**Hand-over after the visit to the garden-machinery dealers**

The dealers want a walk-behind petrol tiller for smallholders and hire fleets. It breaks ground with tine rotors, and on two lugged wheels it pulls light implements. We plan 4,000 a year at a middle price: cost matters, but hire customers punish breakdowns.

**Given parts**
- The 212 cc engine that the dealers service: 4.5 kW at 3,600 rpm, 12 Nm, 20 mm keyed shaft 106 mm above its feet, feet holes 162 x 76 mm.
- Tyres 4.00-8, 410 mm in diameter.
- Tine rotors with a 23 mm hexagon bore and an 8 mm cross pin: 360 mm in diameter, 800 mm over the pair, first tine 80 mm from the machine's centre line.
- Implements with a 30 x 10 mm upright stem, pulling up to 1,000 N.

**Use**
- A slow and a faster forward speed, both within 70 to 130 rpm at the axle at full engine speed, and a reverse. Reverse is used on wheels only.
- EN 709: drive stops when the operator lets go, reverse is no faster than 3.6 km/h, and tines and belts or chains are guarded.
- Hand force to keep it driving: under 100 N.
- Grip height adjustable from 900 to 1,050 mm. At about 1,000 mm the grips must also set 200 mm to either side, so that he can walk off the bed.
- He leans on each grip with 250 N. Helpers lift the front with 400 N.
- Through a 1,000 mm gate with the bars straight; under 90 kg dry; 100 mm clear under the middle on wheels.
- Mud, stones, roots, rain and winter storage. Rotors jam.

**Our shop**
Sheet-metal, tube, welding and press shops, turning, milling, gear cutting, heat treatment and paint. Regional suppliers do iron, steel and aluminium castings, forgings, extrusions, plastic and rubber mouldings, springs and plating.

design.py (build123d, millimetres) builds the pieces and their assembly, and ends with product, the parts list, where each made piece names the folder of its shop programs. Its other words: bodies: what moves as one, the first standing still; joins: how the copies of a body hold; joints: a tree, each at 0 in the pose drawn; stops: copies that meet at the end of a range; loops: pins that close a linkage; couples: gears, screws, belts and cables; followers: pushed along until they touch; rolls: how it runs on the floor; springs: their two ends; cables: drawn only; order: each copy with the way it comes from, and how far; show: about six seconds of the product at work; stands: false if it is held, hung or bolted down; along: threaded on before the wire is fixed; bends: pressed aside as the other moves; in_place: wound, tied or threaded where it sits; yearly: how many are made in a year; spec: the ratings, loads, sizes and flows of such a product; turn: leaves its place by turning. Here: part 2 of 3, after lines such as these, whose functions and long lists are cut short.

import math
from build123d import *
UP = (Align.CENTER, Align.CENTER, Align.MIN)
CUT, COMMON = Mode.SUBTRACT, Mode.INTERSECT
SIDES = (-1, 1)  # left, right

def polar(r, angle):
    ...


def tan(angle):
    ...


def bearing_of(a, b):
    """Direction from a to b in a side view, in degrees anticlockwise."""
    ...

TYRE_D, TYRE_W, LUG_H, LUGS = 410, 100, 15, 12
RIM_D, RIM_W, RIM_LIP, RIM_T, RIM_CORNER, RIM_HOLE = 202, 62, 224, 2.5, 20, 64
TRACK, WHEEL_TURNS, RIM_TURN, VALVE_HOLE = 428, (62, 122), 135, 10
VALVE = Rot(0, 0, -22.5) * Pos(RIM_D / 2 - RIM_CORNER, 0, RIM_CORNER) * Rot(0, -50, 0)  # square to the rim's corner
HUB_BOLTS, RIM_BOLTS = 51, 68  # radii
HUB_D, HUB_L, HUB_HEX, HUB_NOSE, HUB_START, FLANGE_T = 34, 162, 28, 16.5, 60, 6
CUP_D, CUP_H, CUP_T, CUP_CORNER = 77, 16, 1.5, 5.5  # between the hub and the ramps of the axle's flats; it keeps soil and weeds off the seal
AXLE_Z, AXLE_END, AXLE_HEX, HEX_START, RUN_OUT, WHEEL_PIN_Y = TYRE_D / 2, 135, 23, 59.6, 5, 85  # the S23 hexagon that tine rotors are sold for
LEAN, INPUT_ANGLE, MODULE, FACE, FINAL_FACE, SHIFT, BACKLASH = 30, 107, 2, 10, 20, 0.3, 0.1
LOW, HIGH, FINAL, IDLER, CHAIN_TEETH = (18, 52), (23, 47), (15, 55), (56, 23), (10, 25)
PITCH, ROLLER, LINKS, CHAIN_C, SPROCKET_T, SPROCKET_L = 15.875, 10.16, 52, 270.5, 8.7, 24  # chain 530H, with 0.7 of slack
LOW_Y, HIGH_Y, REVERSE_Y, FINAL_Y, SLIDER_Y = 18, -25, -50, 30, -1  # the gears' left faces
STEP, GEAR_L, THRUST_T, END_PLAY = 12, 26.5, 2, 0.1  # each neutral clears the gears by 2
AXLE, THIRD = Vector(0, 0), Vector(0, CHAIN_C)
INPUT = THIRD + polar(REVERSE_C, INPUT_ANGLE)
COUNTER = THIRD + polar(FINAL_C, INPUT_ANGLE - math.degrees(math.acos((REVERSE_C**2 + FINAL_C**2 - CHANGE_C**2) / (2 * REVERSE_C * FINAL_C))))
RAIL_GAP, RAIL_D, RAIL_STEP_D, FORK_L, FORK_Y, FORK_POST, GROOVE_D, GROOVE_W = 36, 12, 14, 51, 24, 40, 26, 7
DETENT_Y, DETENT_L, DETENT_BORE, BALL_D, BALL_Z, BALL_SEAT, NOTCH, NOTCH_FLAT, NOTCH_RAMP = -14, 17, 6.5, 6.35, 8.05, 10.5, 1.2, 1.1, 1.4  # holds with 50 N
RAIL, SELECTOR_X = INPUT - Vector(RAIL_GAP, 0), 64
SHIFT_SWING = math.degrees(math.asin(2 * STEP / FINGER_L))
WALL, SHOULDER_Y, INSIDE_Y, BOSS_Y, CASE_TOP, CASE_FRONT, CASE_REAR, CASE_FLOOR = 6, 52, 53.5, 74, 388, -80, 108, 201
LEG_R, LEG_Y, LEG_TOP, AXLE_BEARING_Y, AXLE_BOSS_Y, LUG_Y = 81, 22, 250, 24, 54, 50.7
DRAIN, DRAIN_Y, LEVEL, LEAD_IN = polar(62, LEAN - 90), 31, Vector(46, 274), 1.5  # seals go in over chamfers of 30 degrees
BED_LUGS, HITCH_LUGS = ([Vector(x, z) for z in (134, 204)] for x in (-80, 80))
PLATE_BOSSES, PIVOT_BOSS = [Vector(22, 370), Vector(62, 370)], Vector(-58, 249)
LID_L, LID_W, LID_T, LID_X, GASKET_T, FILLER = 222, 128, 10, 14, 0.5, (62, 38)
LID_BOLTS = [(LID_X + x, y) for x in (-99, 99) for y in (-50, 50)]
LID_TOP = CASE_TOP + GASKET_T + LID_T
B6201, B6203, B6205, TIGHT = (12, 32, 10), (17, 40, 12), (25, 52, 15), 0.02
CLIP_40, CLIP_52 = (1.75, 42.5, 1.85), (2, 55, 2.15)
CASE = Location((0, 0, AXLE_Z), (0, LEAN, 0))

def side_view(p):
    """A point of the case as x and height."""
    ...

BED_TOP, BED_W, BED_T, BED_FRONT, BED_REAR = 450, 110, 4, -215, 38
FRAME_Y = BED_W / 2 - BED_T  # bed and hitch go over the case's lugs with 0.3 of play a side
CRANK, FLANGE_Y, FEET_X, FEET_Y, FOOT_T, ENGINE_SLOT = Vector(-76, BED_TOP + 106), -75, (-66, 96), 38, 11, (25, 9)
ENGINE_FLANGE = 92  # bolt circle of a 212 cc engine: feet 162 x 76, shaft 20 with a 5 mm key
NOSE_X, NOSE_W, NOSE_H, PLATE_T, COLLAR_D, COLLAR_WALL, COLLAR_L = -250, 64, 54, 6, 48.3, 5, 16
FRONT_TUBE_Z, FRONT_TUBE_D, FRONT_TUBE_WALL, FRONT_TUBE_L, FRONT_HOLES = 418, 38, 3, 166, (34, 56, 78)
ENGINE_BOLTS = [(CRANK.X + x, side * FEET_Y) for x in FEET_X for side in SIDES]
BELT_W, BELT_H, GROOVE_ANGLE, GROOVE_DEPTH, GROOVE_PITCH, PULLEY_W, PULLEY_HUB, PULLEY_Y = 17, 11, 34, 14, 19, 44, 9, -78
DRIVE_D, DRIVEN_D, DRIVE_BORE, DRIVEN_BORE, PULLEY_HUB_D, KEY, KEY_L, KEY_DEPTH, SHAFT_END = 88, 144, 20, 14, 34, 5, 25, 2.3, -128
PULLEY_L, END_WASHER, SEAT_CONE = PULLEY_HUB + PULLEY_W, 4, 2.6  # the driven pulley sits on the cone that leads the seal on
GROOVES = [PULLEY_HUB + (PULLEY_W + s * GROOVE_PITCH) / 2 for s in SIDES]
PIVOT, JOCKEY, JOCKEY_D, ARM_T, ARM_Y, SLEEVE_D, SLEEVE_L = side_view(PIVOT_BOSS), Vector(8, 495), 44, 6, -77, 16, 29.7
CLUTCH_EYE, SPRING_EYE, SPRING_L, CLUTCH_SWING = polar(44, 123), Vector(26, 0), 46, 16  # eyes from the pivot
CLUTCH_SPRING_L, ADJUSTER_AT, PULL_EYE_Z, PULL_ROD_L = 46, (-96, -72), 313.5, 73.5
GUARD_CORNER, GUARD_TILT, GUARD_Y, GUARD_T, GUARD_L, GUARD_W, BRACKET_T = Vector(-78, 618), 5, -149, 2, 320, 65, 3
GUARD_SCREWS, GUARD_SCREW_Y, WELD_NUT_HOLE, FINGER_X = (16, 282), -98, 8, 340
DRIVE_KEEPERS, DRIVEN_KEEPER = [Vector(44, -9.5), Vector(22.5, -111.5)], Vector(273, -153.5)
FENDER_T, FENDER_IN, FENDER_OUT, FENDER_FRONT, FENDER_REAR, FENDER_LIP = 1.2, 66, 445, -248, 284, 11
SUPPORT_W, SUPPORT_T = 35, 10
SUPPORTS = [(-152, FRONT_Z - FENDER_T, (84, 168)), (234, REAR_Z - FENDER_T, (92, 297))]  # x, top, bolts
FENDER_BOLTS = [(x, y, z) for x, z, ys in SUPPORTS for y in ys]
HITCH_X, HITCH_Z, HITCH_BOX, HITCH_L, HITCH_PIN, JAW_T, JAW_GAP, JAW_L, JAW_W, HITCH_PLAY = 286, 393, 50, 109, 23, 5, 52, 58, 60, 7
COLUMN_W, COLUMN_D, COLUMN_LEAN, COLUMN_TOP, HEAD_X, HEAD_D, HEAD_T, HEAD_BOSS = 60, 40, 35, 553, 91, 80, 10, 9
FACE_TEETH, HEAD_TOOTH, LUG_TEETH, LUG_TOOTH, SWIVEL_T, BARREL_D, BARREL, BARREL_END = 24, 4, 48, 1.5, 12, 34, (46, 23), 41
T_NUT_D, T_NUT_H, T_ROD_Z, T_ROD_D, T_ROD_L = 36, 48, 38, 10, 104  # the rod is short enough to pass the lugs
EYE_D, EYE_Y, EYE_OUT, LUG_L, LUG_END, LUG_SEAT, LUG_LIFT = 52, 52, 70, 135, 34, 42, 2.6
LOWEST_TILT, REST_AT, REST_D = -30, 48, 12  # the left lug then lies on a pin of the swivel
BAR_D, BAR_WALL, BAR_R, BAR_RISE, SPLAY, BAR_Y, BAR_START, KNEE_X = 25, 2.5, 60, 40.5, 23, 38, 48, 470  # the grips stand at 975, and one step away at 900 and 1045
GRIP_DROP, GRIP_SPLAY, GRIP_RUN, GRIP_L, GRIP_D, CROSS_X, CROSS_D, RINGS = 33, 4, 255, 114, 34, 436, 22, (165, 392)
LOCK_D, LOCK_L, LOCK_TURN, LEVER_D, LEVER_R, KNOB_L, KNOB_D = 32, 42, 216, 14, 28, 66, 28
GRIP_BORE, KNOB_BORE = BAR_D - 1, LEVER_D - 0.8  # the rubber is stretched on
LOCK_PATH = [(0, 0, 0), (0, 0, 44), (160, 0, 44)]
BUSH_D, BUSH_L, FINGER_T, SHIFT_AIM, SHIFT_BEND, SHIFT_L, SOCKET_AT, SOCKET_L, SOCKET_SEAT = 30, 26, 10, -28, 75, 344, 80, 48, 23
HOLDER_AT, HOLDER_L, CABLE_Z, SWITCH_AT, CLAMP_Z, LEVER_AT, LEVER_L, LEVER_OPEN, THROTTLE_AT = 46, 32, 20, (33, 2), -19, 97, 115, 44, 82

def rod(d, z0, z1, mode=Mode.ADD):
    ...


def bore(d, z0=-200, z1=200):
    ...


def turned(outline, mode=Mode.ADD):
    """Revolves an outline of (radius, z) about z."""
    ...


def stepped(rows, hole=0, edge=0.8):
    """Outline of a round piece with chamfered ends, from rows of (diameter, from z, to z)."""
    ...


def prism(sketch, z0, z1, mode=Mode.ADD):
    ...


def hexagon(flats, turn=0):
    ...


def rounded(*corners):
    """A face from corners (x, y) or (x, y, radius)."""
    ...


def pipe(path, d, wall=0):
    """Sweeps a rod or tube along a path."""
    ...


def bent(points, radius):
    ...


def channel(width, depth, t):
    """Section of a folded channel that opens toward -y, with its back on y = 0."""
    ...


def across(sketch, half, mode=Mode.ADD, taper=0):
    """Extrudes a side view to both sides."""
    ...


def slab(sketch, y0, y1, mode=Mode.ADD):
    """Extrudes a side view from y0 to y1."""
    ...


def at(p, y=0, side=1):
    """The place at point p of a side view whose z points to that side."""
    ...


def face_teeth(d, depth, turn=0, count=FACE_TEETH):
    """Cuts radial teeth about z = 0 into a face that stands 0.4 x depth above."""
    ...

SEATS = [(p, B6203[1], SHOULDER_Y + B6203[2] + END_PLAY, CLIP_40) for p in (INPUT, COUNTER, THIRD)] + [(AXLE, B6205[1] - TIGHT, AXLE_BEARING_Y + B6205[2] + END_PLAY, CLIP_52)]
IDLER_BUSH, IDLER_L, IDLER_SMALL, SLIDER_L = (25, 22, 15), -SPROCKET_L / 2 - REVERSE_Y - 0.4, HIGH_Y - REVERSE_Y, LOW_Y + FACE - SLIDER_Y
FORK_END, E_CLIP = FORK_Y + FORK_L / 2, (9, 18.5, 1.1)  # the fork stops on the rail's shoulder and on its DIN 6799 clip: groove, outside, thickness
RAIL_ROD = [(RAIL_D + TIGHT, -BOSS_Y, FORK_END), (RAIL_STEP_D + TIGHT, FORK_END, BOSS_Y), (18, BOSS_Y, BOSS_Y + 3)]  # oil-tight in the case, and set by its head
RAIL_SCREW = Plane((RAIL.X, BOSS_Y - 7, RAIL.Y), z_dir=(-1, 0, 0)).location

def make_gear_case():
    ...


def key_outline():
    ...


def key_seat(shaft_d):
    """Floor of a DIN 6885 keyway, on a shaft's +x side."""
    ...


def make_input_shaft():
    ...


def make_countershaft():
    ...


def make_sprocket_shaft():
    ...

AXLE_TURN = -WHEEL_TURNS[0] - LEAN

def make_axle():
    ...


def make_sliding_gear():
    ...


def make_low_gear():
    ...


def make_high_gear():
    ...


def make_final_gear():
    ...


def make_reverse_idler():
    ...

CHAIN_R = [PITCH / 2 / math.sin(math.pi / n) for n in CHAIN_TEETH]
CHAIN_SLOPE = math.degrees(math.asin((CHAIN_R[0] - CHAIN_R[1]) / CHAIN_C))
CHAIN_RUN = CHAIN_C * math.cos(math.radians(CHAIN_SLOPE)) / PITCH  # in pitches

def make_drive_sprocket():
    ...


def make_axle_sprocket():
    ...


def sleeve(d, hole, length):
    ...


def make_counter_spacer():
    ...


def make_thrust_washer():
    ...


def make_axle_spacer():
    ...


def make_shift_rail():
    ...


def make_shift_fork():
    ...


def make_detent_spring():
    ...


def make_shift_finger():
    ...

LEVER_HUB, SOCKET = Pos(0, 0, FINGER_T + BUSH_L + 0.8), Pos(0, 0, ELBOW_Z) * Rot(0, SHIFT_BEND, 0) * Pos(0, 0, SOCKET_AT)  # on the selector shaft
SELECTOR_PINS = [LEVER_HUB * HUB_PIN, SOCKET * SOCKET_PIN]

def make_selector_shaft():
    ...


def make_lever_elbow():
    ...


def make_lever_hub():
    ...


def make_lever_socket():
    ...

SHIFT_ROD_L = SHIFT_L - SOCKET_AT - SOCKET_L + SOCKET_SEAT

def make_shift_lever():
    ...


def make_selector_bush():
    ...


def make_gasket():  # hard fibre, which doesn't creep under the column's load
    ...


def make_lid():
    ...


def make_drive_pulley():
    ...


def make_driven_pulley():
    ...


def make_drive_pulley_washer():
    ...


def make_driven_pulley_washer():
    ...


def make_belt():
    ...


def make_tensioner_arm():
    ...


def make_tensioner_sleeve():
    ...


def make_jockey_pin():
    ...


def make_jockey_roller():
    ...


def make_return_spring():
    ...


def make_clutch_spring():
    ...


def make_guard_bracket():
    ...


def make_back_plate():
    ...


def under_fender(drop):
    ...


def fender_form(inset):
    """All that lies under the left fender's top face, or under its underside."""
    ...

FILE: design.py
def make_left_fender():
    with BuildPart() as fender:
        add(fender_form(0))
        add(fender_form(FENDER_T), mode=CUT)
        across(under_fender(FENDER_LIP), 500, CUT)
        split(bisect_by=Plane.XZ.offset(FENDER_IN))
        with Locations(*[(x, -y, z) for x, y, z in FENDER_BOLTS]):
            bore(9, -5, 5)
    return fender.part


def make_right_fender():
    return make_left_fender().mirror(Plane.XZ)


HITCH_PLATE = (352, HITCH_Z + 34)  # from, to height

def make_hitch_cheek():
    seat, (low, top) = SUPPORTS[1][1] - SUPPORT_T, HITCH_PLATE
    with BuildPart() as cheek:
        with BuildSketch():
            add(rounded((HITCH_X, top), (260, top, 6), (260, seat), (208, seat, 6), (158, 350, 12), (115, 274, 12), (144, 260, 12), (HITCH_X - 12, low), (HITCH_X, low)))
            with Locations(*map(side_view, HITCH_LUGS)):
                Circle(5.5, mode=CUT)
        extrude(amount=BED_T)
    return cheek.part


def make_hitch_plate():
    with BuildPart() as plate:
        Box(2 * FRAME_Y, HITCH_PLATE[1] - HITCH_PLATE[0], PLATE_T, align=UP)
    return plate.part


def make_hitch_jaws():
    with BuildPart() as jaws:
        across(channel(JAW_GAP + 2 * JAW_T, JAW_L, JAW_T).rotate(Axis.Z, 90), JAW_W / 2)
        with Locations((JAW_T + HITCH_PLAY + HITCH_PIN, 0)):
            bore(16.5)
    return jaws.part


DRAG_SLOT, DRAG_NUT_HOLE = (HITCH_L - 30, 40, 12), 12.5  # takes a drag bar


def make_hitch_frame():
    with BuildPart() as frame:
        with BuildSketch(Plane.YZ):
            RectangleRounded(HITCH_BOX, HITCH_BOX, 6)
            offset(amount=-3, mode=CUT)
        extrude(amount=HITCH_L)
        with Locations((HITCH_PIN, 0)):
            bore(16.5)
        with BuildSketch():
            with Locations((DRAG_SLOT[0], 0)):
                SlotOverall(*DRAG_SLOT[1:])
        extrude(amount=HITCH_BOX, both=True, mode=CUT)
        with Locations(at(Vector(DRAG_SLOT[0], 0))):  # for the weld nut of the screw that pegs and clamps it
            bore(DRAG_NUT_HOLE, 0)
    return frame.part


# ---------------------------------------------------------------- column and handlebar

COLUMN_L = (COLUMN_TOP - LID_TOP) / math.cos(math.radians(COLUMN_LEAN))


def make_column():
    with BuildPart() as column:
        with BuildSketch():
            RectangleRounded(COLUMN_D, COLUMN_W, 6)
            offset(amount=-3, mode=CUT)
        extrude(amount=COLUMN_L + 30, both=True)
        for z, keep in ((0, Keep.BOTTOM), (-COLUMN_L, Keep.TOP)):
            split(bisect_by=Plane((0, 0, z), z_dir=Vector(0, 0, 1).rotate(Axis.Y, -COLUMN_LEAN)), keep=keep)
    return column.part


def head_casting():
    with BuildPart() as head:
        rod(HEAD_D, -HEAD_T, 0.4 * HEAD_TOOTH)
        bore(24, -3)
        face_teeth(HEAD_D, HEAD_TOOTH)
        rod(26, -HEAD_T - HEAD_BOSS, -HEAD_T)
    return head.part


def make_column_head():
    with BuildPart() as head:
        add(head_casting())
        bore(16)
    return head.part


LUG_TAPER = math.degrees(math.atan((EYE_D - LUG_END) / 2 / LUG_L))
REST = Vector(*BARREL) + (Vector(0, -EYE_D / 2) + Vector(REST_AT, -REST_D / 2).rotate(Axis.Z, LUG_TAPER)).rotate(Axis.Z, LEAN + BAR_RISE + LOWEST_TILT)


def swivel_casting():
    centre = Vector(*BARREL)
    with BuildPart() as swivel:
        rod(HEAD_D, -0.4 * HEAD_TOOTH, SWIVEL_T)
        bore(24, -3, 3)
        with Locations(Rot(180, 0, 0)):
            face_teeth(HEAD_D, HEAD_TOOTH, 180 / FACE_TEETH)
        across(rounded((21, 6), (centre.X, 6), centre, (centre.X - BARREL_D / 2, centre.Y), (21, SWIVEL_T)), 30)
        for side in SIDES:
            with Locations(at(centre, 0, side)):
                rod(BARREL_D, 0, BARREL_END)
                rod(EYE_D - 2, BARREL_END, EYE_Y + 0.4 * LUG_TOOTH)
                bore(22, EYE_Y - 2)
            with Locations(at(centre, side * EYE_Y, side)):
                face_teeth(EYE_D, LUG_TOOTH, -side * (LEAN + BAR_RISE + 180 / LUG_TEETH), LUG_TEETH)
        with BuildSketch(Plane.XZ.offset(BARREL_END)):
            SlotCenterPoint((centre + REST) / 2, REST, REST_D + 6)
        extrude(amount=8)
        with Locations(at(REST, 0, -1)):
            rod(REST_D, BARREL_END, EYE_OUT)
    return swivel.part


def make_swivel():
    with BuildPart() as swivel:
        add(swivel_casting())
        bore(16.5)
        with Locations(at(Vector(*BARREL))):
            bore(16.5)
    return swivel.part


def make_t_nut():
    with BuildPart() as nut:
        turned(stepped([(T_NUT_D, 0, T_NUT_H)], edge=2))
        bore(16, 0, 22)
        bore(14, 0, 26)
        with Locations(Plane((0, 0, T_ROD_Z), z_dir=(1, 0, 0))):
            bore(T_ROD_D + 0.5)
    return nut.part


def make_t_rod():
    with BuildPart() as bar:
        turned(stepped([(13, 0, 3), (T_ROD_D, 3, T_ROD_L - 3), (13, T_ROD_L - 3, T_ROD_L)]))
    return bar.part


def bar_y(x):
    return BAR_Y + x * tan(SPLAY)


def along_bar(side, x):
    """The place on a bar's lower run whose z points up the tube."""
    return Pos(x, side * bar_y(x)) * Rot(0, 0, side * SPLAY) * Plane.YZ.location


def past_knee(side):
    """The place at a bar's knee whose x points along the grip."""
    return Pos(KNEE_X, side * bar_y(KNEE_X)) * Rot(0, GRIP_DROP, 0) * Rot(0, 0, side * GRIP_SPLAY)


def bar_path(side):
    return [along_bar(side, BAR_START).position, past_knee(side).position, (past_knee(side) * Pos(GRIP_RUN, 0)).position]


def lug_groove(side):
    with BuildPart() as groove:
        with BuildSketch(along_bar(side, 0)):
            SlotCenterPoint((-15 * side, 0), (0, 0), BAR_D + 0.4)
        extrude(amount=2 * LUG_L)
        split(bisect_by=Plane.YZ.offset(LUG_SEAT))
    return groove.part


def lug_inner_face(side):
    return [(x, side * y) for x, y in ((-EYE_D, EYE_Y - 0.4 * LUG_TOOTH), (LUG_SEAT, EYE_Y - 0.4 * LUG_TOOTH), (LUG_L, bar_y(LUG_L) - 5))]


def lug_casting(side):
    with BuildPart() as lug:
        with BuildSketch(Plane.XZ):
            Circle(EYE_D / 2)
            Polygon((2, -EYE_D / 2 + 0.1), (LUG_L, -LUG_END / 2), (LUG_L, LUG_END / 2), (2, EYE_D / 2 - 0.1), align=None)
        extrude(amount=150, both=True)
        prism(rounded(*lug_inner_face(side), (LUG_L, side * (bar_y(LUG_L) + 19)), (31, side * EYE_OUT), (-EYE_D, side * EYE_OUT)), -EYE_D, EYE_D, COMMON)
        outer = [f for f in lug.faces() if f.normal_at().Y * side > 0.5]
        chamfer([e for f in outer for e in f.edges() if e.center().X < LUG_L - 1 and sum(e in g.edges() for g in outer) == 1], 4)
        add(lug_groove(side), mode=CUT)
        with Locations(at(AXLE, side * EYE_Y, -side)):
            bore(22, -2, 2)
            face_teeth(EYE_D, LUG_TOOTH, count=LUG_TEETH)
    return lug.part


LUG_HOLES = {-1: 16, 1: 17}  # the M16 bolt is tightened into the left lug, and its nut squeezes both onto the swivel


def lug(side):
    with BuildPart() as eye:
        add(lug_casting(side))
        with Locations(at(AXLE)):
            bore(LUG_HOLES[side])
    return eye.part


def make_left_lug():
    return lug(-1)


def make_right_lug():
    return lug(1)

def bar(side):
    with BuildPart() as tube:
        pipe(bent(bar_path(side), BAR_R), BAR_D, BAR_WALL)
        if side < 0:
            with Locations(past_knee(side) * at(Vector(LEVER_AT, 0))):
                bore(6.1, -BAR_D, BAR_D)
    return tube.part


def make_left_bar():
    return bar(-1)


def make_right_bar():
    return bar(1)


CROSS_L = 2 * (bar_y(CROSS_X) - 7)


def make_cross_bar():
    with BuildPart() as tube:
        with Locations(at(AXLE)):
            rod(CROSS_D, -CROSS_L / 2, CROSS_L / 2)
            bore(CROSS_D - 2 * BAR_WALL, -CROSS_L, CROSS_L)
        with Locations(*[Pos(-CROSS_X, 0) * along_bar(side, CROSS_X) for side in SIDES]):
            bore(BAR_D)
    return tube.part


RING_R, RING_D = 10, 3
RING_OFF, RING_ARC = math.hypot(RING_R, BAR_D / 2), 360 - 2 * math.degrees(math.atan2(BAR_D / 2, RING_R))  # both ends stand square on the bar


def make_cable_ring():
    with BuildPart() as ring:
        with BuildSketch(Plane.XZ):
            with Locations((RING_R, 0)):
                Circle(RING_D / 2)
        revolve(revolution_arc=RING_ARC)
    return ring.part

def make_lock_nut():
    with BuildPart() as nut:
        turned(stepped([(LOCK_D, 0, LOCK_L)], LEVER_D))
        bore(16, 0, 26)
    return nut.part


def make_lock_lever():
    with BuildPart() as lever:
        pipe(bent(LOCK_PATH, LEVER_R), LEVER_D)
    return lever.part


def make_grip():
    r = GRIP_D / 2
    with BuildPart() as grip:
        turned([(0, 0), (r - 1, 0), (r - 1, 12), (r + 1, 14), (r + 1, 20), (r - 1, 22), (r - 1, 34), (r + 1, 37), (r + 1, GRIP_L - 8), (r - 4, GRIP_L), (0, GRIP_L)])
        with PolarLocations(r + 3.4, 10):  # flutes
            bore(7, 42, GRIP_L - 20)
        with Locations((0, 0, GRIP_L - 15)):  # ring round the end cap
            Torus(r + 1.2, 1.2, mode=CUT)
        bore(GRIP_BORE, 0, GRIP_L - 5)
    return grip.part


def make_knob():
    with BuildPart() as knob:
        rod(KNOB_D, 0, KNOB_L)
        fillet(knob.edges().sort_by(Axis.Z)[-1], 8)
        fillet(knob.edges().sort_by(Axis.Z)[0], 3)
        with Locations(*[(0, 0, z) for z in range(12, 60, 10)]):
            Torus(KNOB_D / 2 + 0.5, 1.7, mode=CUT)
        bore(KNOB_BORE, 0, KNOB_L - 8)
    return knob.part


SWITCH_SEAT = Plane((*SWITCH_AT, HOLDER_L / 2), (1, 0, 0), (0, 1, 0)).location  # the stop button faces up, inboard of the lever


def holder_profile():
    with BuildSketch() as profile:
        add(rounded((-18, -26, 4), (18, -26, 4), (18, 26, 14), (-18, 26, 14)))
        add(rounded((0, -14), (SWITCH_AT[0] + 12, -14, 4), (SWITCH_AT[0] + 12, SWITCH_AT[1], 2), (0, SWITCH_AT[1])))
        Circle(BAR_D / 2, mode=CUT)
        SlotCenterPoint((0, CABLE_Z + 10), (0, CABLE_Z), 3, mode=CUT)  # the wire is laid in from above
    return profile.sketch


def make_clutch_holder():
    with BuildPart() as holder:
        prism(holder_profile(), 0, HOLDER_L)
        Box(2, 30, HOLDER_L, align=(Align.CENTER, Align.MAX, Align.MIN), mode=CUT)
        with Locations((0, CABLE_Z)):  # the cable's casing ends here
            add(revolve(Plane.XZ * rounded((0, 0), (3.1, 0), (3.1, 10), (0, 11.9)), Axis.Z, mode=Mode.PRIVATE), mode=CUT)
        with Locations(SWITCH_SEAT):
            bore(16)
        with Locations(Plane((0, CLAMP_Z, HOLDER_L / 2), z_dir=(1, 0, 0))):
            bore(5)
            bore(5.5, -20, 0)
    return holder.part


LEVER_T, LEVER_W, LEVER_NOSE, NIPPLE_X = 1.5, 29.4, -2.7, 10


def make_clutch_lever():
    top = CABLE_Z + LEVER_T
    with BuildPart() as lever:
        extrude(Plane((LEVER_NOSE - 20, 0, top), (0, 1, 0), (1, 0, 0)) * channel(LEVER_W, 40, LEVER_T), LEVER_L + 30)
        across(rounded((LEVER_NOSE, top), (LEVER_NOSE, 16), (-14, -10, 8), (12, -10, 10), (44, 12.3, 20), (LEVER_L, 12.3, 4), (LEVER_L, top)), LEVER_W, COMMON)
        with Locations(at(AXLE)):
            bore(6.3)
        with BuildSketch():  # keyhole for the cable's nipple
            SlotCenterPoint((NIPPLE_X + 5, 0), (NIPPLE_X, 0), 3)
            with Locations((NIPPLE_X + 10, 0)):
                Circle(3.5)
        extrude(amount=top, mode=CUT)
    return lever.part


# ---------------------------------------------------------------- wheels

def make_hub():
    with BuildPart() as hub:
        rod(HUB_D, 0, HUB_L - HUB_NOSE)
        prism(hexagon(HUB_HEX, 30), 0, HUB_L)
        prism(hexagon(AXLE_HEX + 0.3, 30), 0, HUB_L, CUT)
        with Locations(Plane((0, 0, WHEEL_PIN_Y - HUB_START), z_dir=(1, 0, 0))):
            bore(8.5)
    return hub.part


def cup_line(inset, top=CUP_H):
    return [(0, inset), (CUP_D / 2 - inset, inset, CUP_CORNER - inset), (CUP_D / 2 - inset, top)]


def make_dust_cup():
    with BuildPart() as cup:
        revolve(Plane.XZ * rounded(*cup_line(0), *cup_line(CUP_T)[::-1]))
        prism(hexagon(AXLE_HEX + 0.3, 30), 0, CUP_T, CUT)
    return cup.part


def make_hub_flange():
    with BuildPart() as plate:
        with BuildSketch():
            RectangleRounded(98, 98, 10, rotation=45)
            add(hexagon(HUB_HEX + 0.4, 30), mode=CUT)
            with PolarLocations(HUB_BOLTS, 4):
                Circle(5.5, mode=CUT)
        extrude(amount=FLANGE_T)
    return plate.part


RIM_HOLES = [(Vector(0, 0), RIM_HOLE), *[(polar(r, 90 * k + turn), 11) for k in range(4) for r, turn in ((RIM_BOLTS, 0), (HUB_BOLTS, 45))]]


def rim_line(inset, lip=RIM_LIP / 2):
    """The rim's half section on the tyre's side, or so far inside."""
    return [(0, inset), (RIM_D / 2 - inset, inset, RIM_CORNER - inset), (RIM_D / 2 - inset, RIM_W / 2 + inset, 6 + inset), (lip, RIM_W / 2 + inset)]


def make_rim_half():
    with BuildPart() as rim:
        revolve(Plane.XZ * rounded(*rim_line(0), *rim_line(RIM_T)[::-1]))
        for p, d in RIM_HOLES:
            with Locations(p):
                bore(d)
        with Locations(VALVE):
            bore(VALVE_HOLE, -30, 0)
    return rim.part


def tyre_section(inset, floor=0):
    r, w = TYRE_D / 2 - LUG_H - inset, TYRE_W / 2 - inset
    bead = [(RIM_D / 2 + floor, RIM_W / 2 - 6 - inset, 4)] if inset else [(RIM_D / 2, RIM_W / 2, 6), (RIM_LIP / 2 + 2, RIM_W / 2)]
    half = [*bead, (130, w, 14), (r, w, 48 - inset)]
    return Plane.XZ * rounded(*half, *[(x, -y, *more) for x, y, *more in half[::-1]])


def make_tyre():
    with BuildPart() as lug_:
        with BuildSketch(Plane.YZ.offset(140)):
            with BuildLine():
                ThreePointArc((-30, -7), (2, 18), (12, 60))
                ThreePointArc((-10, 60), (-16, 28), (-40, 6))
                Line((12, 60), (-10, 60))
                Line((-40, 6), (-30, -7))
            make_face()
        extrude(amount=80)
        revolve(Plane.XZ * rounded((152, -20), (TYRE_D / 2, -20), (TYRE_D / 2, 18, 45), (TYRE_D / 2 - 28, TYRE_W / 2 + 1), (152, TYRE_W / 2 - 2)), mode=COMMON)
    with BuildPart() as tyre:
        revolve(tyre_section(0))
        for side in SIDES:
            with PolarLocations(0, LUGS, 90 * side / LUGS):
                add(lug_.part if side > 0 else lug_.part.mirror(Plane.XY))
        with Locations(*[(0, 0, side * (TYRE_W / 2 - 1)) for side in SIDES]):  # rib round each sidewall
            Torus(146, 2.2)
        revolve(tyre_section(7, -2), mode=CUT)
    return tyre.part


def make_inner_tube():
    with BuildPart() as tube:
        revolve(tyre_section(7.2))
        revolve(tyre_section(9.2, 2), mode=CUT)
        with Locations(VALVE):
            rod(7, -29, 14)
            rod(8.5, 4, 14)
    return tube.part


# ---------------------------------------------------------------- engine, bought: x rearward, y from its flange, z from its shaft

CYLINDER = Location((0, 72, 0), (0, 65, 0))
TANK_FLOOR, TANK_SEAM, TANK_TOP, FILLER_AT = 84, 141, 204, (-6, 123)


def make_engine_block():
    outline = rounded((-52, -94), (74, -94, 10), (78, 10, 20), (36, 60, 10), (-66, 54, 14), (-70, -30, 20), (-52, -60, 10))
    with BuildPart() as block:
        slab(outline, 8, 25)  # crankcase cover
        fillet(block.faces().sort_by(Axis.Y)[0].edges(), 5)
        slab(outline, 26.5, 128)
        with Locations(at(AXLE)):
            for d, y0, y1 in ((74, 0, 8), (104, 5, 8), (100, 25, 27), (164, 128, 140), (176, 140, 153), (186, 153, 165)):
                rod(d, y0, y1)
            with PolarLocations(ENGINE_FLANGE / 2, 4, 45):
                rod(22, 0, 9)
                bore(8, 0, 18)
            bore(25.2, 0, 30)
        for x, z in ((-66, 50), (-74, -16), (-56, -86), (54, -86), (76, 0), (8, 60)):  # cover bolts
            with Locations(at(Vector(x, z))):
                rod(19, 12, 27)
                rod(16, 10, 12)
            slab(hexagon(11).moved(Pos(x, z)), 4, 10)
        for y, z, w, h in ((62, 8, 70, 8), (62, -24, 70, 6), (92, 10, 7, 84), (110, -18, 24, 34), (76, 44, 22, 18)):  # ribs and bosses
            with Locations((-70, y, z)):
                Box(16, w, h)
        with Locations((14, -FLANGE_Y, BED_TOP - CRANK.Y)):  # feet
            Box(196, 2 * FEET_Y + 24, FOOT_T, align=UP)
        with Locations(*[(x, y - FLANGE_Y) for x in FEET_X for y in (-FEET_Y, FEET_Y)]):
            bore(9, -110, -90)
        with Locations(Location((-84, 78, -98), (0, -90, 0))):  # drain plug
            rod(15, 0, 3)
            rod(11, 3, 9)
        with Locations(Location((-58, 24, -58), (0, -55, 0))):  # dipstick
            rod(22, 0, 24)
            rod(27, 24, 29)
            with Locations((0, 0, 29)):
                Box(6, 26, 13, align=UP)
        with Locations(CYLINDER):
            rod(80, 40, 180)
            with Locations(*[(0, 0, 80 + 8 * k) for k in range(12)]):  # fins
                Box(96, 96, 2.5)
            with Locations((0, 0, 172)):
                Box(82, 88, 10, align=UP)
                Box(66, 80, 36, align=UP)  # valve cover
        with Locations((-56, 45, 50), (-56, 108, 50), (24, 45, 50), (24, 108, 50)):  # posts for the tank
            Box(22, 26, TANK_FLOOR - 50, align=UP)
        with Locations((0, 0, TANK_FLOOR)):
            Box(160, 400, 30, align=UP, mode=CUT)
    return block.part


def make_fan_housing():
    with BuildPart() as housing:
        with BuildSketch(Plane.XZ.offset(-165)):
            Circle(102)
            Rectangle(160, 110, 25, align=(Align.MIN, Align.CENTER))
        extrude(amount=-58)
        fillet(housing.faces().sort_by(Axis.Y)[-1].edges(), 12)
        slab(hexagon(150), 223, 255)  # recoil starter
        with Locations(at(AXLE, 255)):
            with PolarLocations(50, 16):
                Box(30, 7, 10, mode=CUT)
        with Locations(Location((70, 240, 35), (0, 65, 0))):  # its handle
            rod(14, -10, 30)
            with Locations((0, 0, 36)):
                Box(70, 18, 16)
        with Locations(Location((-96, 192, 14), (0, -82, 0))):  # engine switch
            rod(26, 0, 12)
        with Locations((0, 0, TANK_FLOOR)):
            Box(400, 600, 60, align=UP, mode=CUT)
    return housing.part


def level(z, x0, x1, y0, y1, r):
    with BuildSketch(Plane.XY.offset(z)) as plan:
        with Locations(((x0 + x1) / 2, (y0 + y1) / 2)):
            RectangleRounded(x1 - x0, y1 - y0, r)
    return plan.sketch


def tank_plan(z, inset, rear=0):
    """The tank's outline with its cut corners, so far inside the seam."""
    x0, x1, w = inset - 104, 88 - inset - rear, 111 - inset
    half = [(x0, w - 34, 16), (x0 + 36, w, 16), (x1 - 20, w, 16), (x1, w - 20, 16)]
    return Pos(0, FILLER_AT[1], z) * rounded(*half[::-1], *[(x, -y, r) for x, y, r in half])


def make_fuel_tank():
    with BuildPart() as band:  # runs up the front and round the filler
        loft([tank_plan(TANK_SEAM + 8, -2), tank_plan(TANK_TOP + 4, 5)])
        fillet(band.faces().sort_by(Axis.Z)[-1].edges(), 7)
        with BuildSketch():
            with Locations(FILLER_AT):
                Circle(44)
                Rectangle(120, 62, align=(Align.MAX, Align.CENTER))
        extrude(amount=300, mode=COMMON)
    with BuildPart() as tank:
        loft([tank_plan(TANK_FLOOR, 12, 30), tank_plan(100, 4, 10), tank_plan(TANK_SEAM, 0)])
        loft([tank_plan(TANK_SEAM, 0), tank_plan(TANK_TOP, 8)])
        fillet(tank.faces().sort_by(Axis.Z)[-1].edges(), 7)
        add(band.part)
        extrude(tank_plan(TANK_SEAM - 3, -7), 6, dir=(0, 0, 1))  # seam
    return tank.part


def make_fuel_cap():
    with BuildPart() as cap:
        with BuildSketch(Plane.XY.offset(TANK_TOP + 4)):
            with Locations(FILLER_AT):
                Circle(35)
                with PolarLocations(43, 8):
                    Circle(12, mode=CUT)
        extrude(amount=22)
        chamfer(cap.faces().sort_by(Axis.Z)[-1].edges(), 2)
    return cap.part


def make_silencer():
    with BuildPart() as silencer:
        extrude(level(126, 106, 236, 16, 128, 16), 62)
        extrude(level(188, 104, 238, 14, 130, 18), 26)  # heat shield
        fillet(silencer.faces().sort_by(Axis.Z)[-1].edges(), 6)
        with BuildSketch(Plane.XY.offset(214)):
            with Locations((176, 72)):
                Ellipse(42, 40)
        extrude(amount=-3, mode=CUT)
        with Locations(*[(156 + 12 * k, 88, 211) for k in range(3)]):
            Box(5, 26, 6, mode=CUT)
        with Locations((196, 84, 211)):  # the shield's screw
            rod(12, 0, 5)
        with BuildSketch(Plane.XZ.offset(-50)):  # hood along its front edge
            with Locations((122, 211)):
                Ellipse(19, 10)
        extrude(amount=-70)
        slab(Pos(122, 214) * rounded((-12, 0), (12, 0), (0, 6, 12)), 50, 56, CUT)
        with Locations((122, 14, 170)):  # seam
            Box(1.2, 6, 100, mode=CUT)
        with Locations(*[(180, 16, 136 + 10.5 * k) for k in range(5)]):  # louvres
            Box(88, 8, 4, mode=CUT)
        with Locations(Location((236, 36, 166), (0, 90, 0))):  # outlet
            rod(28, -4, 14)
            bore(22, 2, 14)
        with Locations((180, 25, 44)):  # stay
            Box(16, 3, 82, align=UP)
        pipe(bent([(140, 23, 82), (140, 8, 82), (140, 8, 105), (140, 34, 132)], 10), 18)
        with BuildSketch(Plane.XZ.offset(-24)):
            with Locations((140, 82)):
                SlotOverall(62, 24, rotation=10)
        extrude(amount=5)
        with Locations(*[at(Vector(140, 82) + polar(21, turn), 19, -1) for turn in (10, 190)]):
            rod(12, 0, 7)
    return silencer.part


def make_air_cleaner():
    with BuildPart() as cleaner:
        extrude(level(132, 100, 226, 136, 250, 26), 62)
        loft([level(194, 100, 226, 136, 250, 26), level(218, 104, 222, 140, 246, 24)])
        fillet(cleaner.faces().sort_by(Axis.Z)[-1].edges(), 8)
        with Locations((104, 193, 204)):  # intake
            Box(20, 66, 11, mode=CUT)
        with Locations((154, 188, 218)):
            Box(1.5, 130, 2, mode=CUT)  # crease across the cover
            rod(16, -1, 8)
            rod(8, 8, 18)
        with BuildSketch(Plane.XY.offset(226)):  # knob
            with Locations((154, 188)):
                Circle(14)
                with PolarLocations(15, 5):
                    Circle(7)
        extrude(amount=8)
        with Locations((178, 152, 76)):  # carburettor
            Box(44, 40, 56, align=UP)
        with Locations(at(Vector(174, 94))):
            rod(26, 112, 132)
    return cleaner.part


def make_crankshaft():
    with BuildPart() as shaft:
        turned(stepped([(DRIVE_BORE, SHAFT_END, PULLEY_Y), (25, PULLEY_Y, FLANGE_Y + 29)]))
        extrude(key_seat(DRIVE_BORE) * key_outline(), KEY, mode=CUT)
        bore(8, SHAFT_END, SHAFT_END + 20)
    return shaft.part


# ---------------------------------------------------------------- other bought parts

FLANGED = {6: (10, 6.6, 14.2, 1), 8: (13, 8.1, 18, 1.25), 10: (15, 9.2, 22.3, 1.5)}  # across flats, head, flange, pitch


def screw(d, length, flats, head, collar=0, socket=0):
    with BuildPart() as bolt:
        rod(d, -length, 0)
        if socket:
            rod(flats, 0, head)
            prism(hexagon(socket), head / 2, head, CUT)
        else:
            prism(hexagon(flats), 0, head)
        if collar:
            turned([(0, 0), (collar / 2, 0), (collar / 2, 1.2), (flats / 2, 2.6), (0, 2.6)])
    return bolt.part


def flange_bolt(d, length):
    return screw(d, length, *FLANGED[d][:3])


def flange_nut(d):
    with BuildPart() as nut:
        add(screw(d, 1, FLANGED[d][0], d, FLANGED[d][2]))
        bore(d)
    return nut.part


def make_drain_plug():
    return screw(12, 12, 13, 9, 17)


def make_breather_plug():
    with BuildPart() as plug:
        add(make_drain_plug())
        rod(8, 9, 11)
        rod(12, 11, 16)  # cap over the vent
    return plug.part


def weld_nut(d, flats, high, hole):
    with BuildPart() as nut:
        prism(hexagon(flats), 0, high)
        rod(hole - 0.1, -0.75, 0)
        bore(d)
    return nut.part


def make_drag_screw():
    with BuildPart() as bolt:
        add(screw(10, 35, 13, 7))
        rod(7, -40, -35)  # the dog point goes into a hole of the drag bar
    return bolt.part


def make_engine_bolt():
    with BuildPart() as bolt:
        turned([(0, -25), (4, -25), (4, 0), (9, 0), (9, 1), (6.5, 3.5), (3, 4.8), (0, 4.8)])
        Box(8.4, 8.4, 3, align=(Align.CENTER, Align.CENTER, Align.MAX))  # the neck keeps it from turning in the bed's slot
    return bolt.part


def thin_nut(d, flats):
    with BuildPart() as nut:
        prism(hexagon(flats), 0, d / 2)
        bore(d)
    return nut.part


def button_screw():
    with BuildPart() as bolt:
        turned([(0, -16), (4, -16), (4, 0), (7, 0), (7, 0.7), (5.5, 2.7), (3, 4.4), (0, 4.4)])
        prism(hexagon(5), 1.8, 4.4, CUT)
    return bolt.part


def make_cable_adjuster():
    with BuildPart() as adjuster:
        add(screw(8, 34, 10, 10))
        bore(4.2)
        bore(6.2, 3)
    return adjuster.part


def make_pull_rod():
    with BuildPart() as end:
        rod(4, 3.5, PULL_ROD_L)
        across(rounded((-3.2, -4.5, 3), (3.2, -4.5, 3), (3.2, 6, 2), (-3.2, 6, 2)), 1)  # the eye passes the adjuster's thread in the lid
        with Locations(at(AXLE)):
            bore(3.8)
    return end.part


def make_lever_nut():
    with BuildPart() as nut:
        prism(hexagon(8), 0, 4.7)
        rod(7.5, 0, 6.2)
        bore(5)
    return nut.part


def set_screw(d):
    with BuildPart() as grub:
        rod(d, -8, 0)
        prism(hexagon(d / 2), -3, 0, CUT)
    return grub.part


def shoulder_screw(thread_d, thread_l, d, head, high, socket, length=30):
    with BuildPart() as pivot:
        turned(stepped([(thread_d, -thread_l, 0), (d - 0.04, 0, length), (head, length, length + high)]))
        prism(hexagon(socket), length + high / 2, length + high, CUT)
    return pivot.part


def bearing_rings(hole, d, width):
    split_d = hole + 0.32 * (d - hole)
    with BuildPart() as outer:
        rod(d, 0, width)
        bore(split_d + 0.2)
        for z in (0, width - 0.3):
            bore(d - 0.32 * (d - hole), z, z + 0.3)
    return sleeve(split_d, hole, width), outer.part


def circlip(outside, inside, t, gap=0):
    with BuildPart() as clip:
        add(sleeve(outside, inside, t))
        Box(gap or outside / 6, outside, 2 * t, align=(Align.CENTER, Align.MAX, Align.MIN), mode=CUT)
    return clip.part


def seal(shaft, d):
    """Lip seal, 7 wide, with its air side on z = 0; without a shaft it is an end cap."""
    r = shaft / 2
    with BuildPart() as ring:
        turned([(d / 2, 0), (d / 2, 7), (d / 2 - 1.5, 7), (d / 2 - 1.5, 2), *([(r + 2.2, 2), (r + 2.2, 6.5), (r, 5), (r + 1.2, 0)] if shaft else [(0, 2), (0, 0)])])
    return ring.part


def make_axle_seal():
    """Two lips against mud, with grease between them, stand before the oil lip."""
    r, outside = B6205[0] / 2, B6205[1] / 2
    with BuildPart() as ring:
        turned([(outside, 0), (outside, 12), (outside - 1.5, 12), (outside - 1.5, 7), (r + 2.2, 7), (r + 2.2, 11.5), (r, 10), (r + 2, 6), (r, 3.5), (r + 2, 3), (r, 0.8), (r + 1.2, 0)])
    return ring.part


def make_key():
    with BuildPart() as key:
        extrude(key_outline(), KEY)
        chamfer(key.edges().filter_by(Plane.XY), 0.3)
    return key.part


def clevis_pin(d, length, head, high, hole, grip):
    with BuildPart() as pin:
        turned(stepped([(d, -length, 0), (head, 0, high)]))
        with Locations(Plane((0, 0, -grip), z_dir=(1, 0, 0))):
            bore(hole)
    return pin.part


def r_clip(wire, pin):
    grip = (pin + wire) / 2 + 0.05
    with BuildPart() as clip:
        with BuildLine() as path:
            leg = Line((7 * wire, 0), (-9 * wire, 0))
            bow = CenterArc((0, 0), grip, 125, -80)
            waist = JernArc(bow @ 0, -(bow % 0), 2 * wire, -55)
            Spline(leg @ 1, (-9 * wire, 4.6 * wire), waist @ 1, tangents=[(-1, 0), -(waist % 1)])
        pipe(path.wire(), wire)
    return clip.part


def make_tube_plug():
    with BuildPart() as plug:
        rod(FRONT_TUBE_D, 0, 1.5)
        rod(29, -12, 0)
        for z in (-4, -8, -12):  # ribs that bend in the bore
            rod(FRONT_TUBE_D - 2 * FRONT_TUBE_WALL + 0.8, z, z + 0.8)
        bore(26, -12, 0)
    return plug.part


def make_stud():
    with BuildPart() as stud:
        turned(stepped([(16, 0, 51)]))
    return stud.part


def make_ball():
    with BuildPart() as ball:
        Sphere(BALL_D / 2)
    return ball.part

def make_chain():
    small, large = (count * (0.5 - side * CHAIN_SLOPE / 180) for count, side in zip(CHAIN_TEETH, SIDES))  # links on each sprocket
    pins = []
    for k in range(LINKS):
        if k < CHAIN_RUN + large:
            centre, r, turn, run = Vector(CHAIN_C, 0), CHAIN_R[1], 90 - CHAIN_SLOPE, k - CHAIN_RUN
        else:
            centre, r, turn, run = Vector(0, 0), CHAIN_R[0], CHAIN_SLOPE - 90, k - LINKS + small
            run *= CHAIN_RUN / (LINKS - CHAIN_RUN - small - large) if run < 0 else 1
        step = 360 / CHAIN_TEETH[r > CHAIN_R[0]]
        pins.append(centre + (polar(r, turn) + polar(run * PITCH, turn - 90) if run < 0 else polar(r, turn - run * step)))
    with BuildPart() as chain:
        for z in (4.8, -11):
            with BuildSketch(Plane.XY.offset(z)):
                for a, b in zip(pins, pins[1:] + pins[:1]):
                    with Locations((a + b) / 2):
                        Rectangle(PITCH, 12, bearing_of(a, b))
                with Locations(*pins):
                    Circle(7.5)
            extrude(amount=6.2)
        with Locations(*pins):
            Cylinder(ROLLER / 2, 9.6)
    return chain.part


THROTTLE_SCREW = at(Vector(0, -22), 6)


def make_throttle_body():
    with BuildPart() as body:
        with Locations(Plane.YZ):
            rod(34, -8, 8)
        for x, z, size in ((0, 21, (26, 22, 14)), (0, -21, (14, 12, 16)), (26, 16.5, (40, 20, 5))):
            with Locations((x, 0, z)):
                Box(*size)
        with Locations((36, 0)):
            rod(8, 19, 27)
        with Locations(Plane.YZ):
            bore(BAR_D)
        Box(20, 1.5, 30, align=(Align.CENTER, Align.CENTER, Align.MAX), mode=CUT)
        with Locations(THROTTLE_SCREW):
            bore(4, -20, 0)
            bore(4.5, -6, 0)
    return body.part


def make_throttle_lever():
    with BuildPart() as lever:
        with BuildSketch(Plane.XY.offset(19.2)):
            SlotCenterPoint((54, 0), (36, 0), 22)
        extrude(amount=10)
        fillet(lever.faces().sort_by(Axis.Z)[-1].edges(), 3)
        with Locations((36, 0)):
            bore(8.2, 0, 27.2)
    return lever.part


def make_stop_switch():
    with BuildPart() as body:
        turned([(0, -26), (7, -26), (7, -14), (8, -14), (8, 0), (9.5, 0), (9.5, 1.5), (5.1, 1.5), (5.1, -5), (0, -5)])
    return body.part

def make_stop_button():
    with BuildPart() as button:
        turned([(0, -3), (5, -3), (5, 4), (11, 4), (11, 6), (7, 8), (0, 8)])
    return button.part


# ---------------------------------------------------------------- places

def in_case(p, y=0, side=1):
    return CASE * at(p, y, side)


def on_top(x):
    """A place on the guard's top."""
    return Location((GUARD_CORNER.X, GUARD_SCREW_Y, GUARD_CORNER.Y), (0, GUARD_TILT, 0)) * Pos(x, 0)


def behind_guard(y, side=-1):
    return Location((GUARD_CORNER.X, y, GUARD_CORNER.Y), (0, GUARD_TILT, 0)) * Rot(-90 * side, 0, 0)


def facing(origin, z):
    return Plane(origin, z_dir=z).location


FLIP, ALONG = Rot(180, 0, 0), Plane.YZ.location
UPPER_SEATS = [(p, side) for p in (INPUT, COUNTER, THIRD) for side in SIDES]
AXLE_PLACE = in_case(AXLE) * Rot(0, 0, AXLE_TURN)
FORK = CASE * Pos(RAIL.X, FORK_Y, RAIL.Y)
DETENT = FORK * Pos(0, DETENT_Y)
SELECTOR = CASE * Pos(SELECTOR_X, 0, CASE_TOP - FINGER_T - 1) * Rot(0, 0, SHIFT_AIM)
BUSH = SELECTOR * Pos(0, 0, FINGER_T)
SHIFT_ROD = SELECTOR * SOCKET * Pos(0, 0, SOCKET_L - SOCKET_SEAT)
PLUGS = [CASE * Pos(*FILLER, LID_TOP), in_case(DRAIN, DRAIN_Y), in_case(LEVEL, BOSS_Y)]
ENGINE = Pos(CRANK.X, FLANGE_Y, CRANK.Y)
PULLEYS = [at(p, PULLEY_Y, -1) for p in (CRANK, side_view(INPUT))]
JOCKEY_PLACE = at(JOCKEY, ARM_Y - ARM_T, -1)
SPRING_ENDS = [Vector(PIVOT.X + SPRING_EYE.X, ARM_Y - 1, PIVOT.Y + 7.8 + z) for z in (0, SPRING_L)]
ADJUSTER, PULL_ROD = (CASE * Pos(*ADJUSTER_AT, z) for z in (LID_TOP + 8, PULL_EYE_Z))
ARM_EYE = at(PIVOT + CLUTCH_EYE, ARM_Y - ARM_T / 2).position
CLUTCH_SPRING = facing(ARM_EYE, PULL_ROD.position - ARM_EYE) * Pos(0, 0, -0.6) * Rot(0, 0, 90)
KEEPER_NUTS = [behind_guard(y) * Pos(p.X, p.Y, BRACKET_T) for y, places in ((FLANGE_Y, DRIVE_KEEPERS), (-BOSS_Y, [DRIVEN_KEEPER])) for p in places]
FRONT = Location((NOSE_X, 0, FRONT_TUBE_Z), (0, -90, 0))
FENDER_PLACES = [Pos(x, side * y, z) for side in SIDES for x, y, z in FENDER_BOLTS]
HITCH = Pos(HITCH_X + JAW_T + HITCH_PLAY, 0, HITCH_Z)
HITCH_PIN_PLACE = HITCH * Pos(HITCH_PIN, 0, JAW_GAP / 2 + JAW_T)
DRAG_NUT = HITCH * at(Vector(DRAG_SLOT[0], 0), HITCH_BOX / 2)
HEAD = CASE * Pos(HEAD_X, 0, COLUMN_TOP + HEAD_T)
T_NUT = HEAD * Pos(0, 0, SWIVEL_T + 3)
HANDLE = HEAD * Pos(BARREL[0], 0, BARREL[1]) * Rot(0, -LEAN - BAR_RISE, 0)
LOCK = HANDLE * at(AXLE, EYE_OUT) * Rot(0, 0, LOCK_TURN)
LOCK_LEVER = LOCK * Pos(0, 0, LOCK_L - 12)
LEFT_END, RIGHT_END = (HANDLE * past_knee(side) for side in SIDES)
HOLDER = LEFT_END * Pos(HOLDER_AT, 0) * ALONG
SWITCH = HOLDER * SWITCH_SEAT
CLUTCH = LEFT_END * Pos(LEVER_AT, 0) * Rot(0, -LEVER_OPEN, 0)
CLUTCH_PIN = LEFT_END * at(Vector(LEVER_AT, 0), 15, -1)
THROTTLE = RIGHT_END * Pos(THROTTLE_AT, 0)
RING_PLACES = [HANDLE * along_bar(1, x) * Pos(-RING_OFF, 0) for x in RINGS]
WHEELS = [at(side_view(AXLE), 0, side) * Rot(0, 0, -side * turn) for side, turn in zip(SIDES, WHEEL_TURNS)]
RIMS = [wheel * Pos(0, 0, TRACK / 2) * Rot(0, 0, RIM_TURN) for wheel in WHEELS]
WHEEL_PINS = [wheel * Pos(HUB_D / 2, 0, WHEEL_PIN_Y) * ALONG for wheel in WHEELS]
RIM_BOLT_PLACES, WHEEL_BOLT_PLACES = ([rim * Pos(p) for rim in RIMS for p, _ in RIM_HOLES[first::2]] for first in (1, 2))

if __name__ == "__main__":
    rings_6201, rings_6203, rings_6205 = (bearing_rings(*size) for size in (B6201, B6203, B6205))
    m8, m8_long, m10, nut_m8, nut_m10, penny_8 = flange_bolt(8, 20), flange_bolt(8, 25), flange_bolt(10, 25), flange_nut(8), flange_nut(10), sleeve(24, 8.4, 2)
    tyre, inner_tube, rim_half, belt, knob, nut_m6 = make_tyre(), make_inner_tube(), make_rim_half(), make_belt(), make_knob(), weld_nut(6, 11, 5, WELD_NUT_HOLE)
    assembly = Compound(children=[
        CASE * make_gear_case(),  # Gear case-1
        in_case(INPUT) * make_input_shaft(),  # Input shaft-1
        in_case(INPUT, SLIDER_Y) * make_sliding_gear(),  # Sliding gear-1
        in_case(COUNTER) * make_countershaft(),  # Countershaft-1
        in_case(COUNTER, HIGH_Y + GEAR_L) * make_low_gear(),  # Low gear-1
        in_case(COUNTER, HIGH_Y) * make_high_gear(),  # High gear-1
        in_case(COUNTER, -SHOULDER_Y) * make_counter_spacer(),  # Counter spacer-1
        in_case(THIRD) * make_sprocket_shaft(),  # Sprocket shaft-1
        in_case(THIRD) * make_final_gear(),  # Final gear-1
        in_case(THIRD) * make_drive_sprocket(),  # Drive sprocket-1
        in_case(THIRD, REVERSE_Y) * make_reverse_idler(),  # Reverse idler-1
        *[in_case(THIRD, REVERSE_Y + y) * sleeve(*IDLER_BUSH) for y in (0.3, IDLER_L - IDLER_BUSH[2] - 0.3)],  # Idler bush
        *[in_case(THIRD, side * SHOULDER_Y, -side) * make_thrust_washer() for side in SIDES],  # Thrust washer
        in_case(THIRD) * Rot(0, 0, 90) * make_chain(),  # Chain-1
        AXLE_PLACE * make_axle(),  # Axle-1
        AXLE_PLACE * make_axle_sprocket(),  # Axle sprocket-1
        *[in_case(AXLE, side * SPROCKET_L / 2, side) * make_axle_spacer() for side in SIDES],  # Axle spacer
        *[in_case(p, side * SHOULDER_Y, side) * rings_6203[0] for p, side in UPPER_SEATS],  # Shaft bearing inner ring
        *[in_case(p, side * SHOULDER_Y, side) * rings_6203[1] for p, side in UPPER_SEATS],  # Shaft bearing outer ring
        *[in_case(p, side * SEATS[0][2], side) * circlip(CLIP_40[1], 35, CLIP_40[0]) for p, side in UPPER_SEATS],  # Shaft bearing circlip
        in_case(INPUT, -BOSS_Y) * seal(*B6203[:2]),  # Input seal-1
        *[in_case(p, side * BOSS_Y, -side) * seal(0, B6203[1]) for p, side in UPPER_SEATS[1:]],  # End cap
        *[in_case(AXLE, side * AXLE_BEARING_Y, side) * rings_6205[0] for side in SIDES],  # Axle bearing inner ring
        *[in_case(AXLE, side * AXLE_BEARING_Y, side) * rings_6205[1] for side in SIDES],  # Axle bearing outer ring
        *[in_case(AXLE, side * SEATS[-1][2], side) * circlip(CLIP_52[1], 46, CLIP_52[0]) for side in SIDES],  # Axle circlip
        *[in_case(AXLE, side * AXLE_BOSS_Y, -side) * make_axle_seal() for side in SIDES],  # Axle seal
        in_case(RAIL) * make_shift_rail(),  # Shift rail-1
        in_case(RAIL, -FORK_END, -1) * circlip(E_CLIP[1], E_CLIP[0], E_CLIP[2], 7.6),  # Rail clip-1
        FORK * make_shift_fork(),  # Shift fork-1
        DETENT * Pos(0, 0, BALL_Z) * make_ball(),  # Detent ball-1
        DETENT * Pos(0, 0, BALL_SEAT) * make_detent_spring(),  # Detent spring-1
        DETENT * Pos(0, 0, BALL_SEAT + DETENT_L + 8) * set_screw(8),  # Detent screw-1
        CASE * RAIL_SCREW * Pos(0, 0, RAIL_ROD[1][0] / 2 + 8) * set_screw(6),  # Rail screw-1
        CASE * Pos(0, 0, CASE_TOP) * make_gasket(),  # Gasket-1
        CASE * Pos(0, 0, LID_TOP - LID_T) * make_lid(),  # Lid-1
        *[CASE * Pos(*p, LID_TOP) * m8_long for p in LID_BOLTS],  # Lid bolt
        *[place * sleeve(16, 12.2, 1.5) for place in PLUGS],  # Plug washer
        PLUGS[0] * Pos(0, 0, 1.5) * make_breather_plug(),  # Breather plug-1
        PLUGS[1] * Pos(0, 0, 1.5) * make_drain_plug(),  # Drain plug-1
        PLUGS[2] * Pos(0, 0, 1.5) * make_drain_plug(),  # Level plug-1
        BUSH * make_selector_bush(),  # Selector bush-1
        BUSH * Pos(0, 0, BUSH_L) * FLIP * seal(LEVER_D, 24),  # Selector seal-1
        SELECTOR * make_selector_shaft(),  # Selector shaft-1
        SELECTOR * Rot(0, 0, -SHIFT_AIM - SHIFT_SWING) * make_shift_finger(),  # Shift finger-1
        *[SELECTOR * place * Pos(0, 0, -14) * sleeve(5, 3, 28) for place in SELECTOR_PINS],  # Spring pin
        SELECTOR * LEVER_HUB * make_lever_hub(),  # Lever hub-1
        SELECTOR * make_lever_elbow(),  # Lever elbow-1
        SELECTOR * SOCKET * make_lever_socket(),  # Lever socket-1
        SHIFT_ROD * make_shift_lever(),  # Shift lever-1
        *[end * Pos(0, 0, 8 - KNOB_L) * knob for end in (SHIFT_ROD * Pos(0, 0, SHIFT_ROD_L), LOCK_LEVER * Pos(LOCK_PATH[-1]) * ALONG)],  # Knob

        ENGINE * make_engine_block(),  # Engine-1
        ENGINE * make_fan_housing(),  # Fan housing-1
        ENGINE * make_fuel_tank(),  # Fuel tank-1
        ENGINE * make_fuel_cap(),  # Fuel cap-1
        ENGINE * make_silencer(),  # Silencer-1
        ENGINE * make_air_cleaner(),  # Air cleaner-1
        at(CRANK) * make_crankshaft(),  # Crankshaft-1
        *[Pos(*p, BED_TOP - BED_T) * FLIP * make_engine_bolt() for p in ENGINE_BOLTS],  # Engine bolt
        *[Pos(*p, BED_TOP + FOOT_T) * nut_m8 for p in ENGINE_BOLTS],  # Engine nut

        PULLEYS[0] * make_drive_pulley(),  # Drive pulley-1
        PULLEYS[1] * Rot(0, 0, -LEAN) * make_driven_pulley(),  # Driven pulley-1
        *[place * key_seat(d).location * make_key() for place, d in ((at(CRANK), DRIVE_BORE), (in_case(INPUT), DRIVEN_BORE))],  # Key
        PULLEYS[0] * Pos(0, 0, PULLEY_L) * make_drive_pulley_washer(),  # Drive pulley washer-1
        PULLEYS[0] * Pos(0, 0, PULLEY_L + END_WASHER) * m8,  # Drive pulley bolt-1
        PULLEYS[1] * Pos(0, 0, PULLEY_L) * make_driven_pulley_washer(),  # Driven pulley washer-1
        PULLEYS[1] * Pos(0, 0, PULLEY_L + END_WASHER) * flange_bolt(6, 16),  # Driven pulley bolt-1
        *[PULLEYS[0] * Pos(0, 0, z) * belt for z in GROOVES],  # Belt
        at(PIVOT, -BOSS_Y, -1) * shoulder_screw(8, 13, 10, 16, 7, 5),  # Pivot screw-1
        at(PIVOT, -BOSS_Y - 0.1, -1) * make_tensioner_sleeve(),  # Tensioner sleeve-1
        at(PIVOT, ARM_Y, -1) * make_tensioner_arm(),  # Tensioner arm-1
        JOCKEY_PLACE * make_jockey_pin(),  # Jockey pin-1
        JOCKEY_PLACE * Pos(0, 0, 4) * make_jockey_roller(),  # Jockey roller-1
        *[JOCKEY_PLACE * Pos(0, 0, z) * rings_6201[0] for z in (4, 4 + PULLEY_W - B6201[2])],  # Jockey bearing inner ring
        *[JOCKEY_PLACE * Pos(0, 0, z) * rings_6201[1] for z in (4, 4 + PULLEY_W - B6201[2])],  # Jockey bearing outer ring
        JOCKEY_PLACE * Pos(0, 0, 4 + PULLEY_W) * circlip(16, 11.5, 1),  # Jockey circlip-1
        Pos(SPRING_ENDS[0]) * Rot(0, 0, -90) * make_return_spring(),  # Return spring-1

        CLUTCH_SPRING * make_clutch_spring(),  # Clutch spring-1
        PULL_ROD * make_pull_rod(),  # Pull rod-1
        ADJUSTER * make_cable_adjuster(),  # Cable adjuster-1
        CASE * Pos(*ADJUSTER_AT, LID_TOP) * thin_nut(8, 13),  # Adjuster nut-1
        behind_guard(-BOSS_Y) * make_back_plate(),  # Back plate-1
        *[in_case(p, -BOSS_Y - BRACKET_T, -1) * button_screw() for p in PLATE_BOSSES],  # Back plate bolt
        behind_guard(FLANGE_Y) * make_guard_bracket(),  # Guard bracket-1
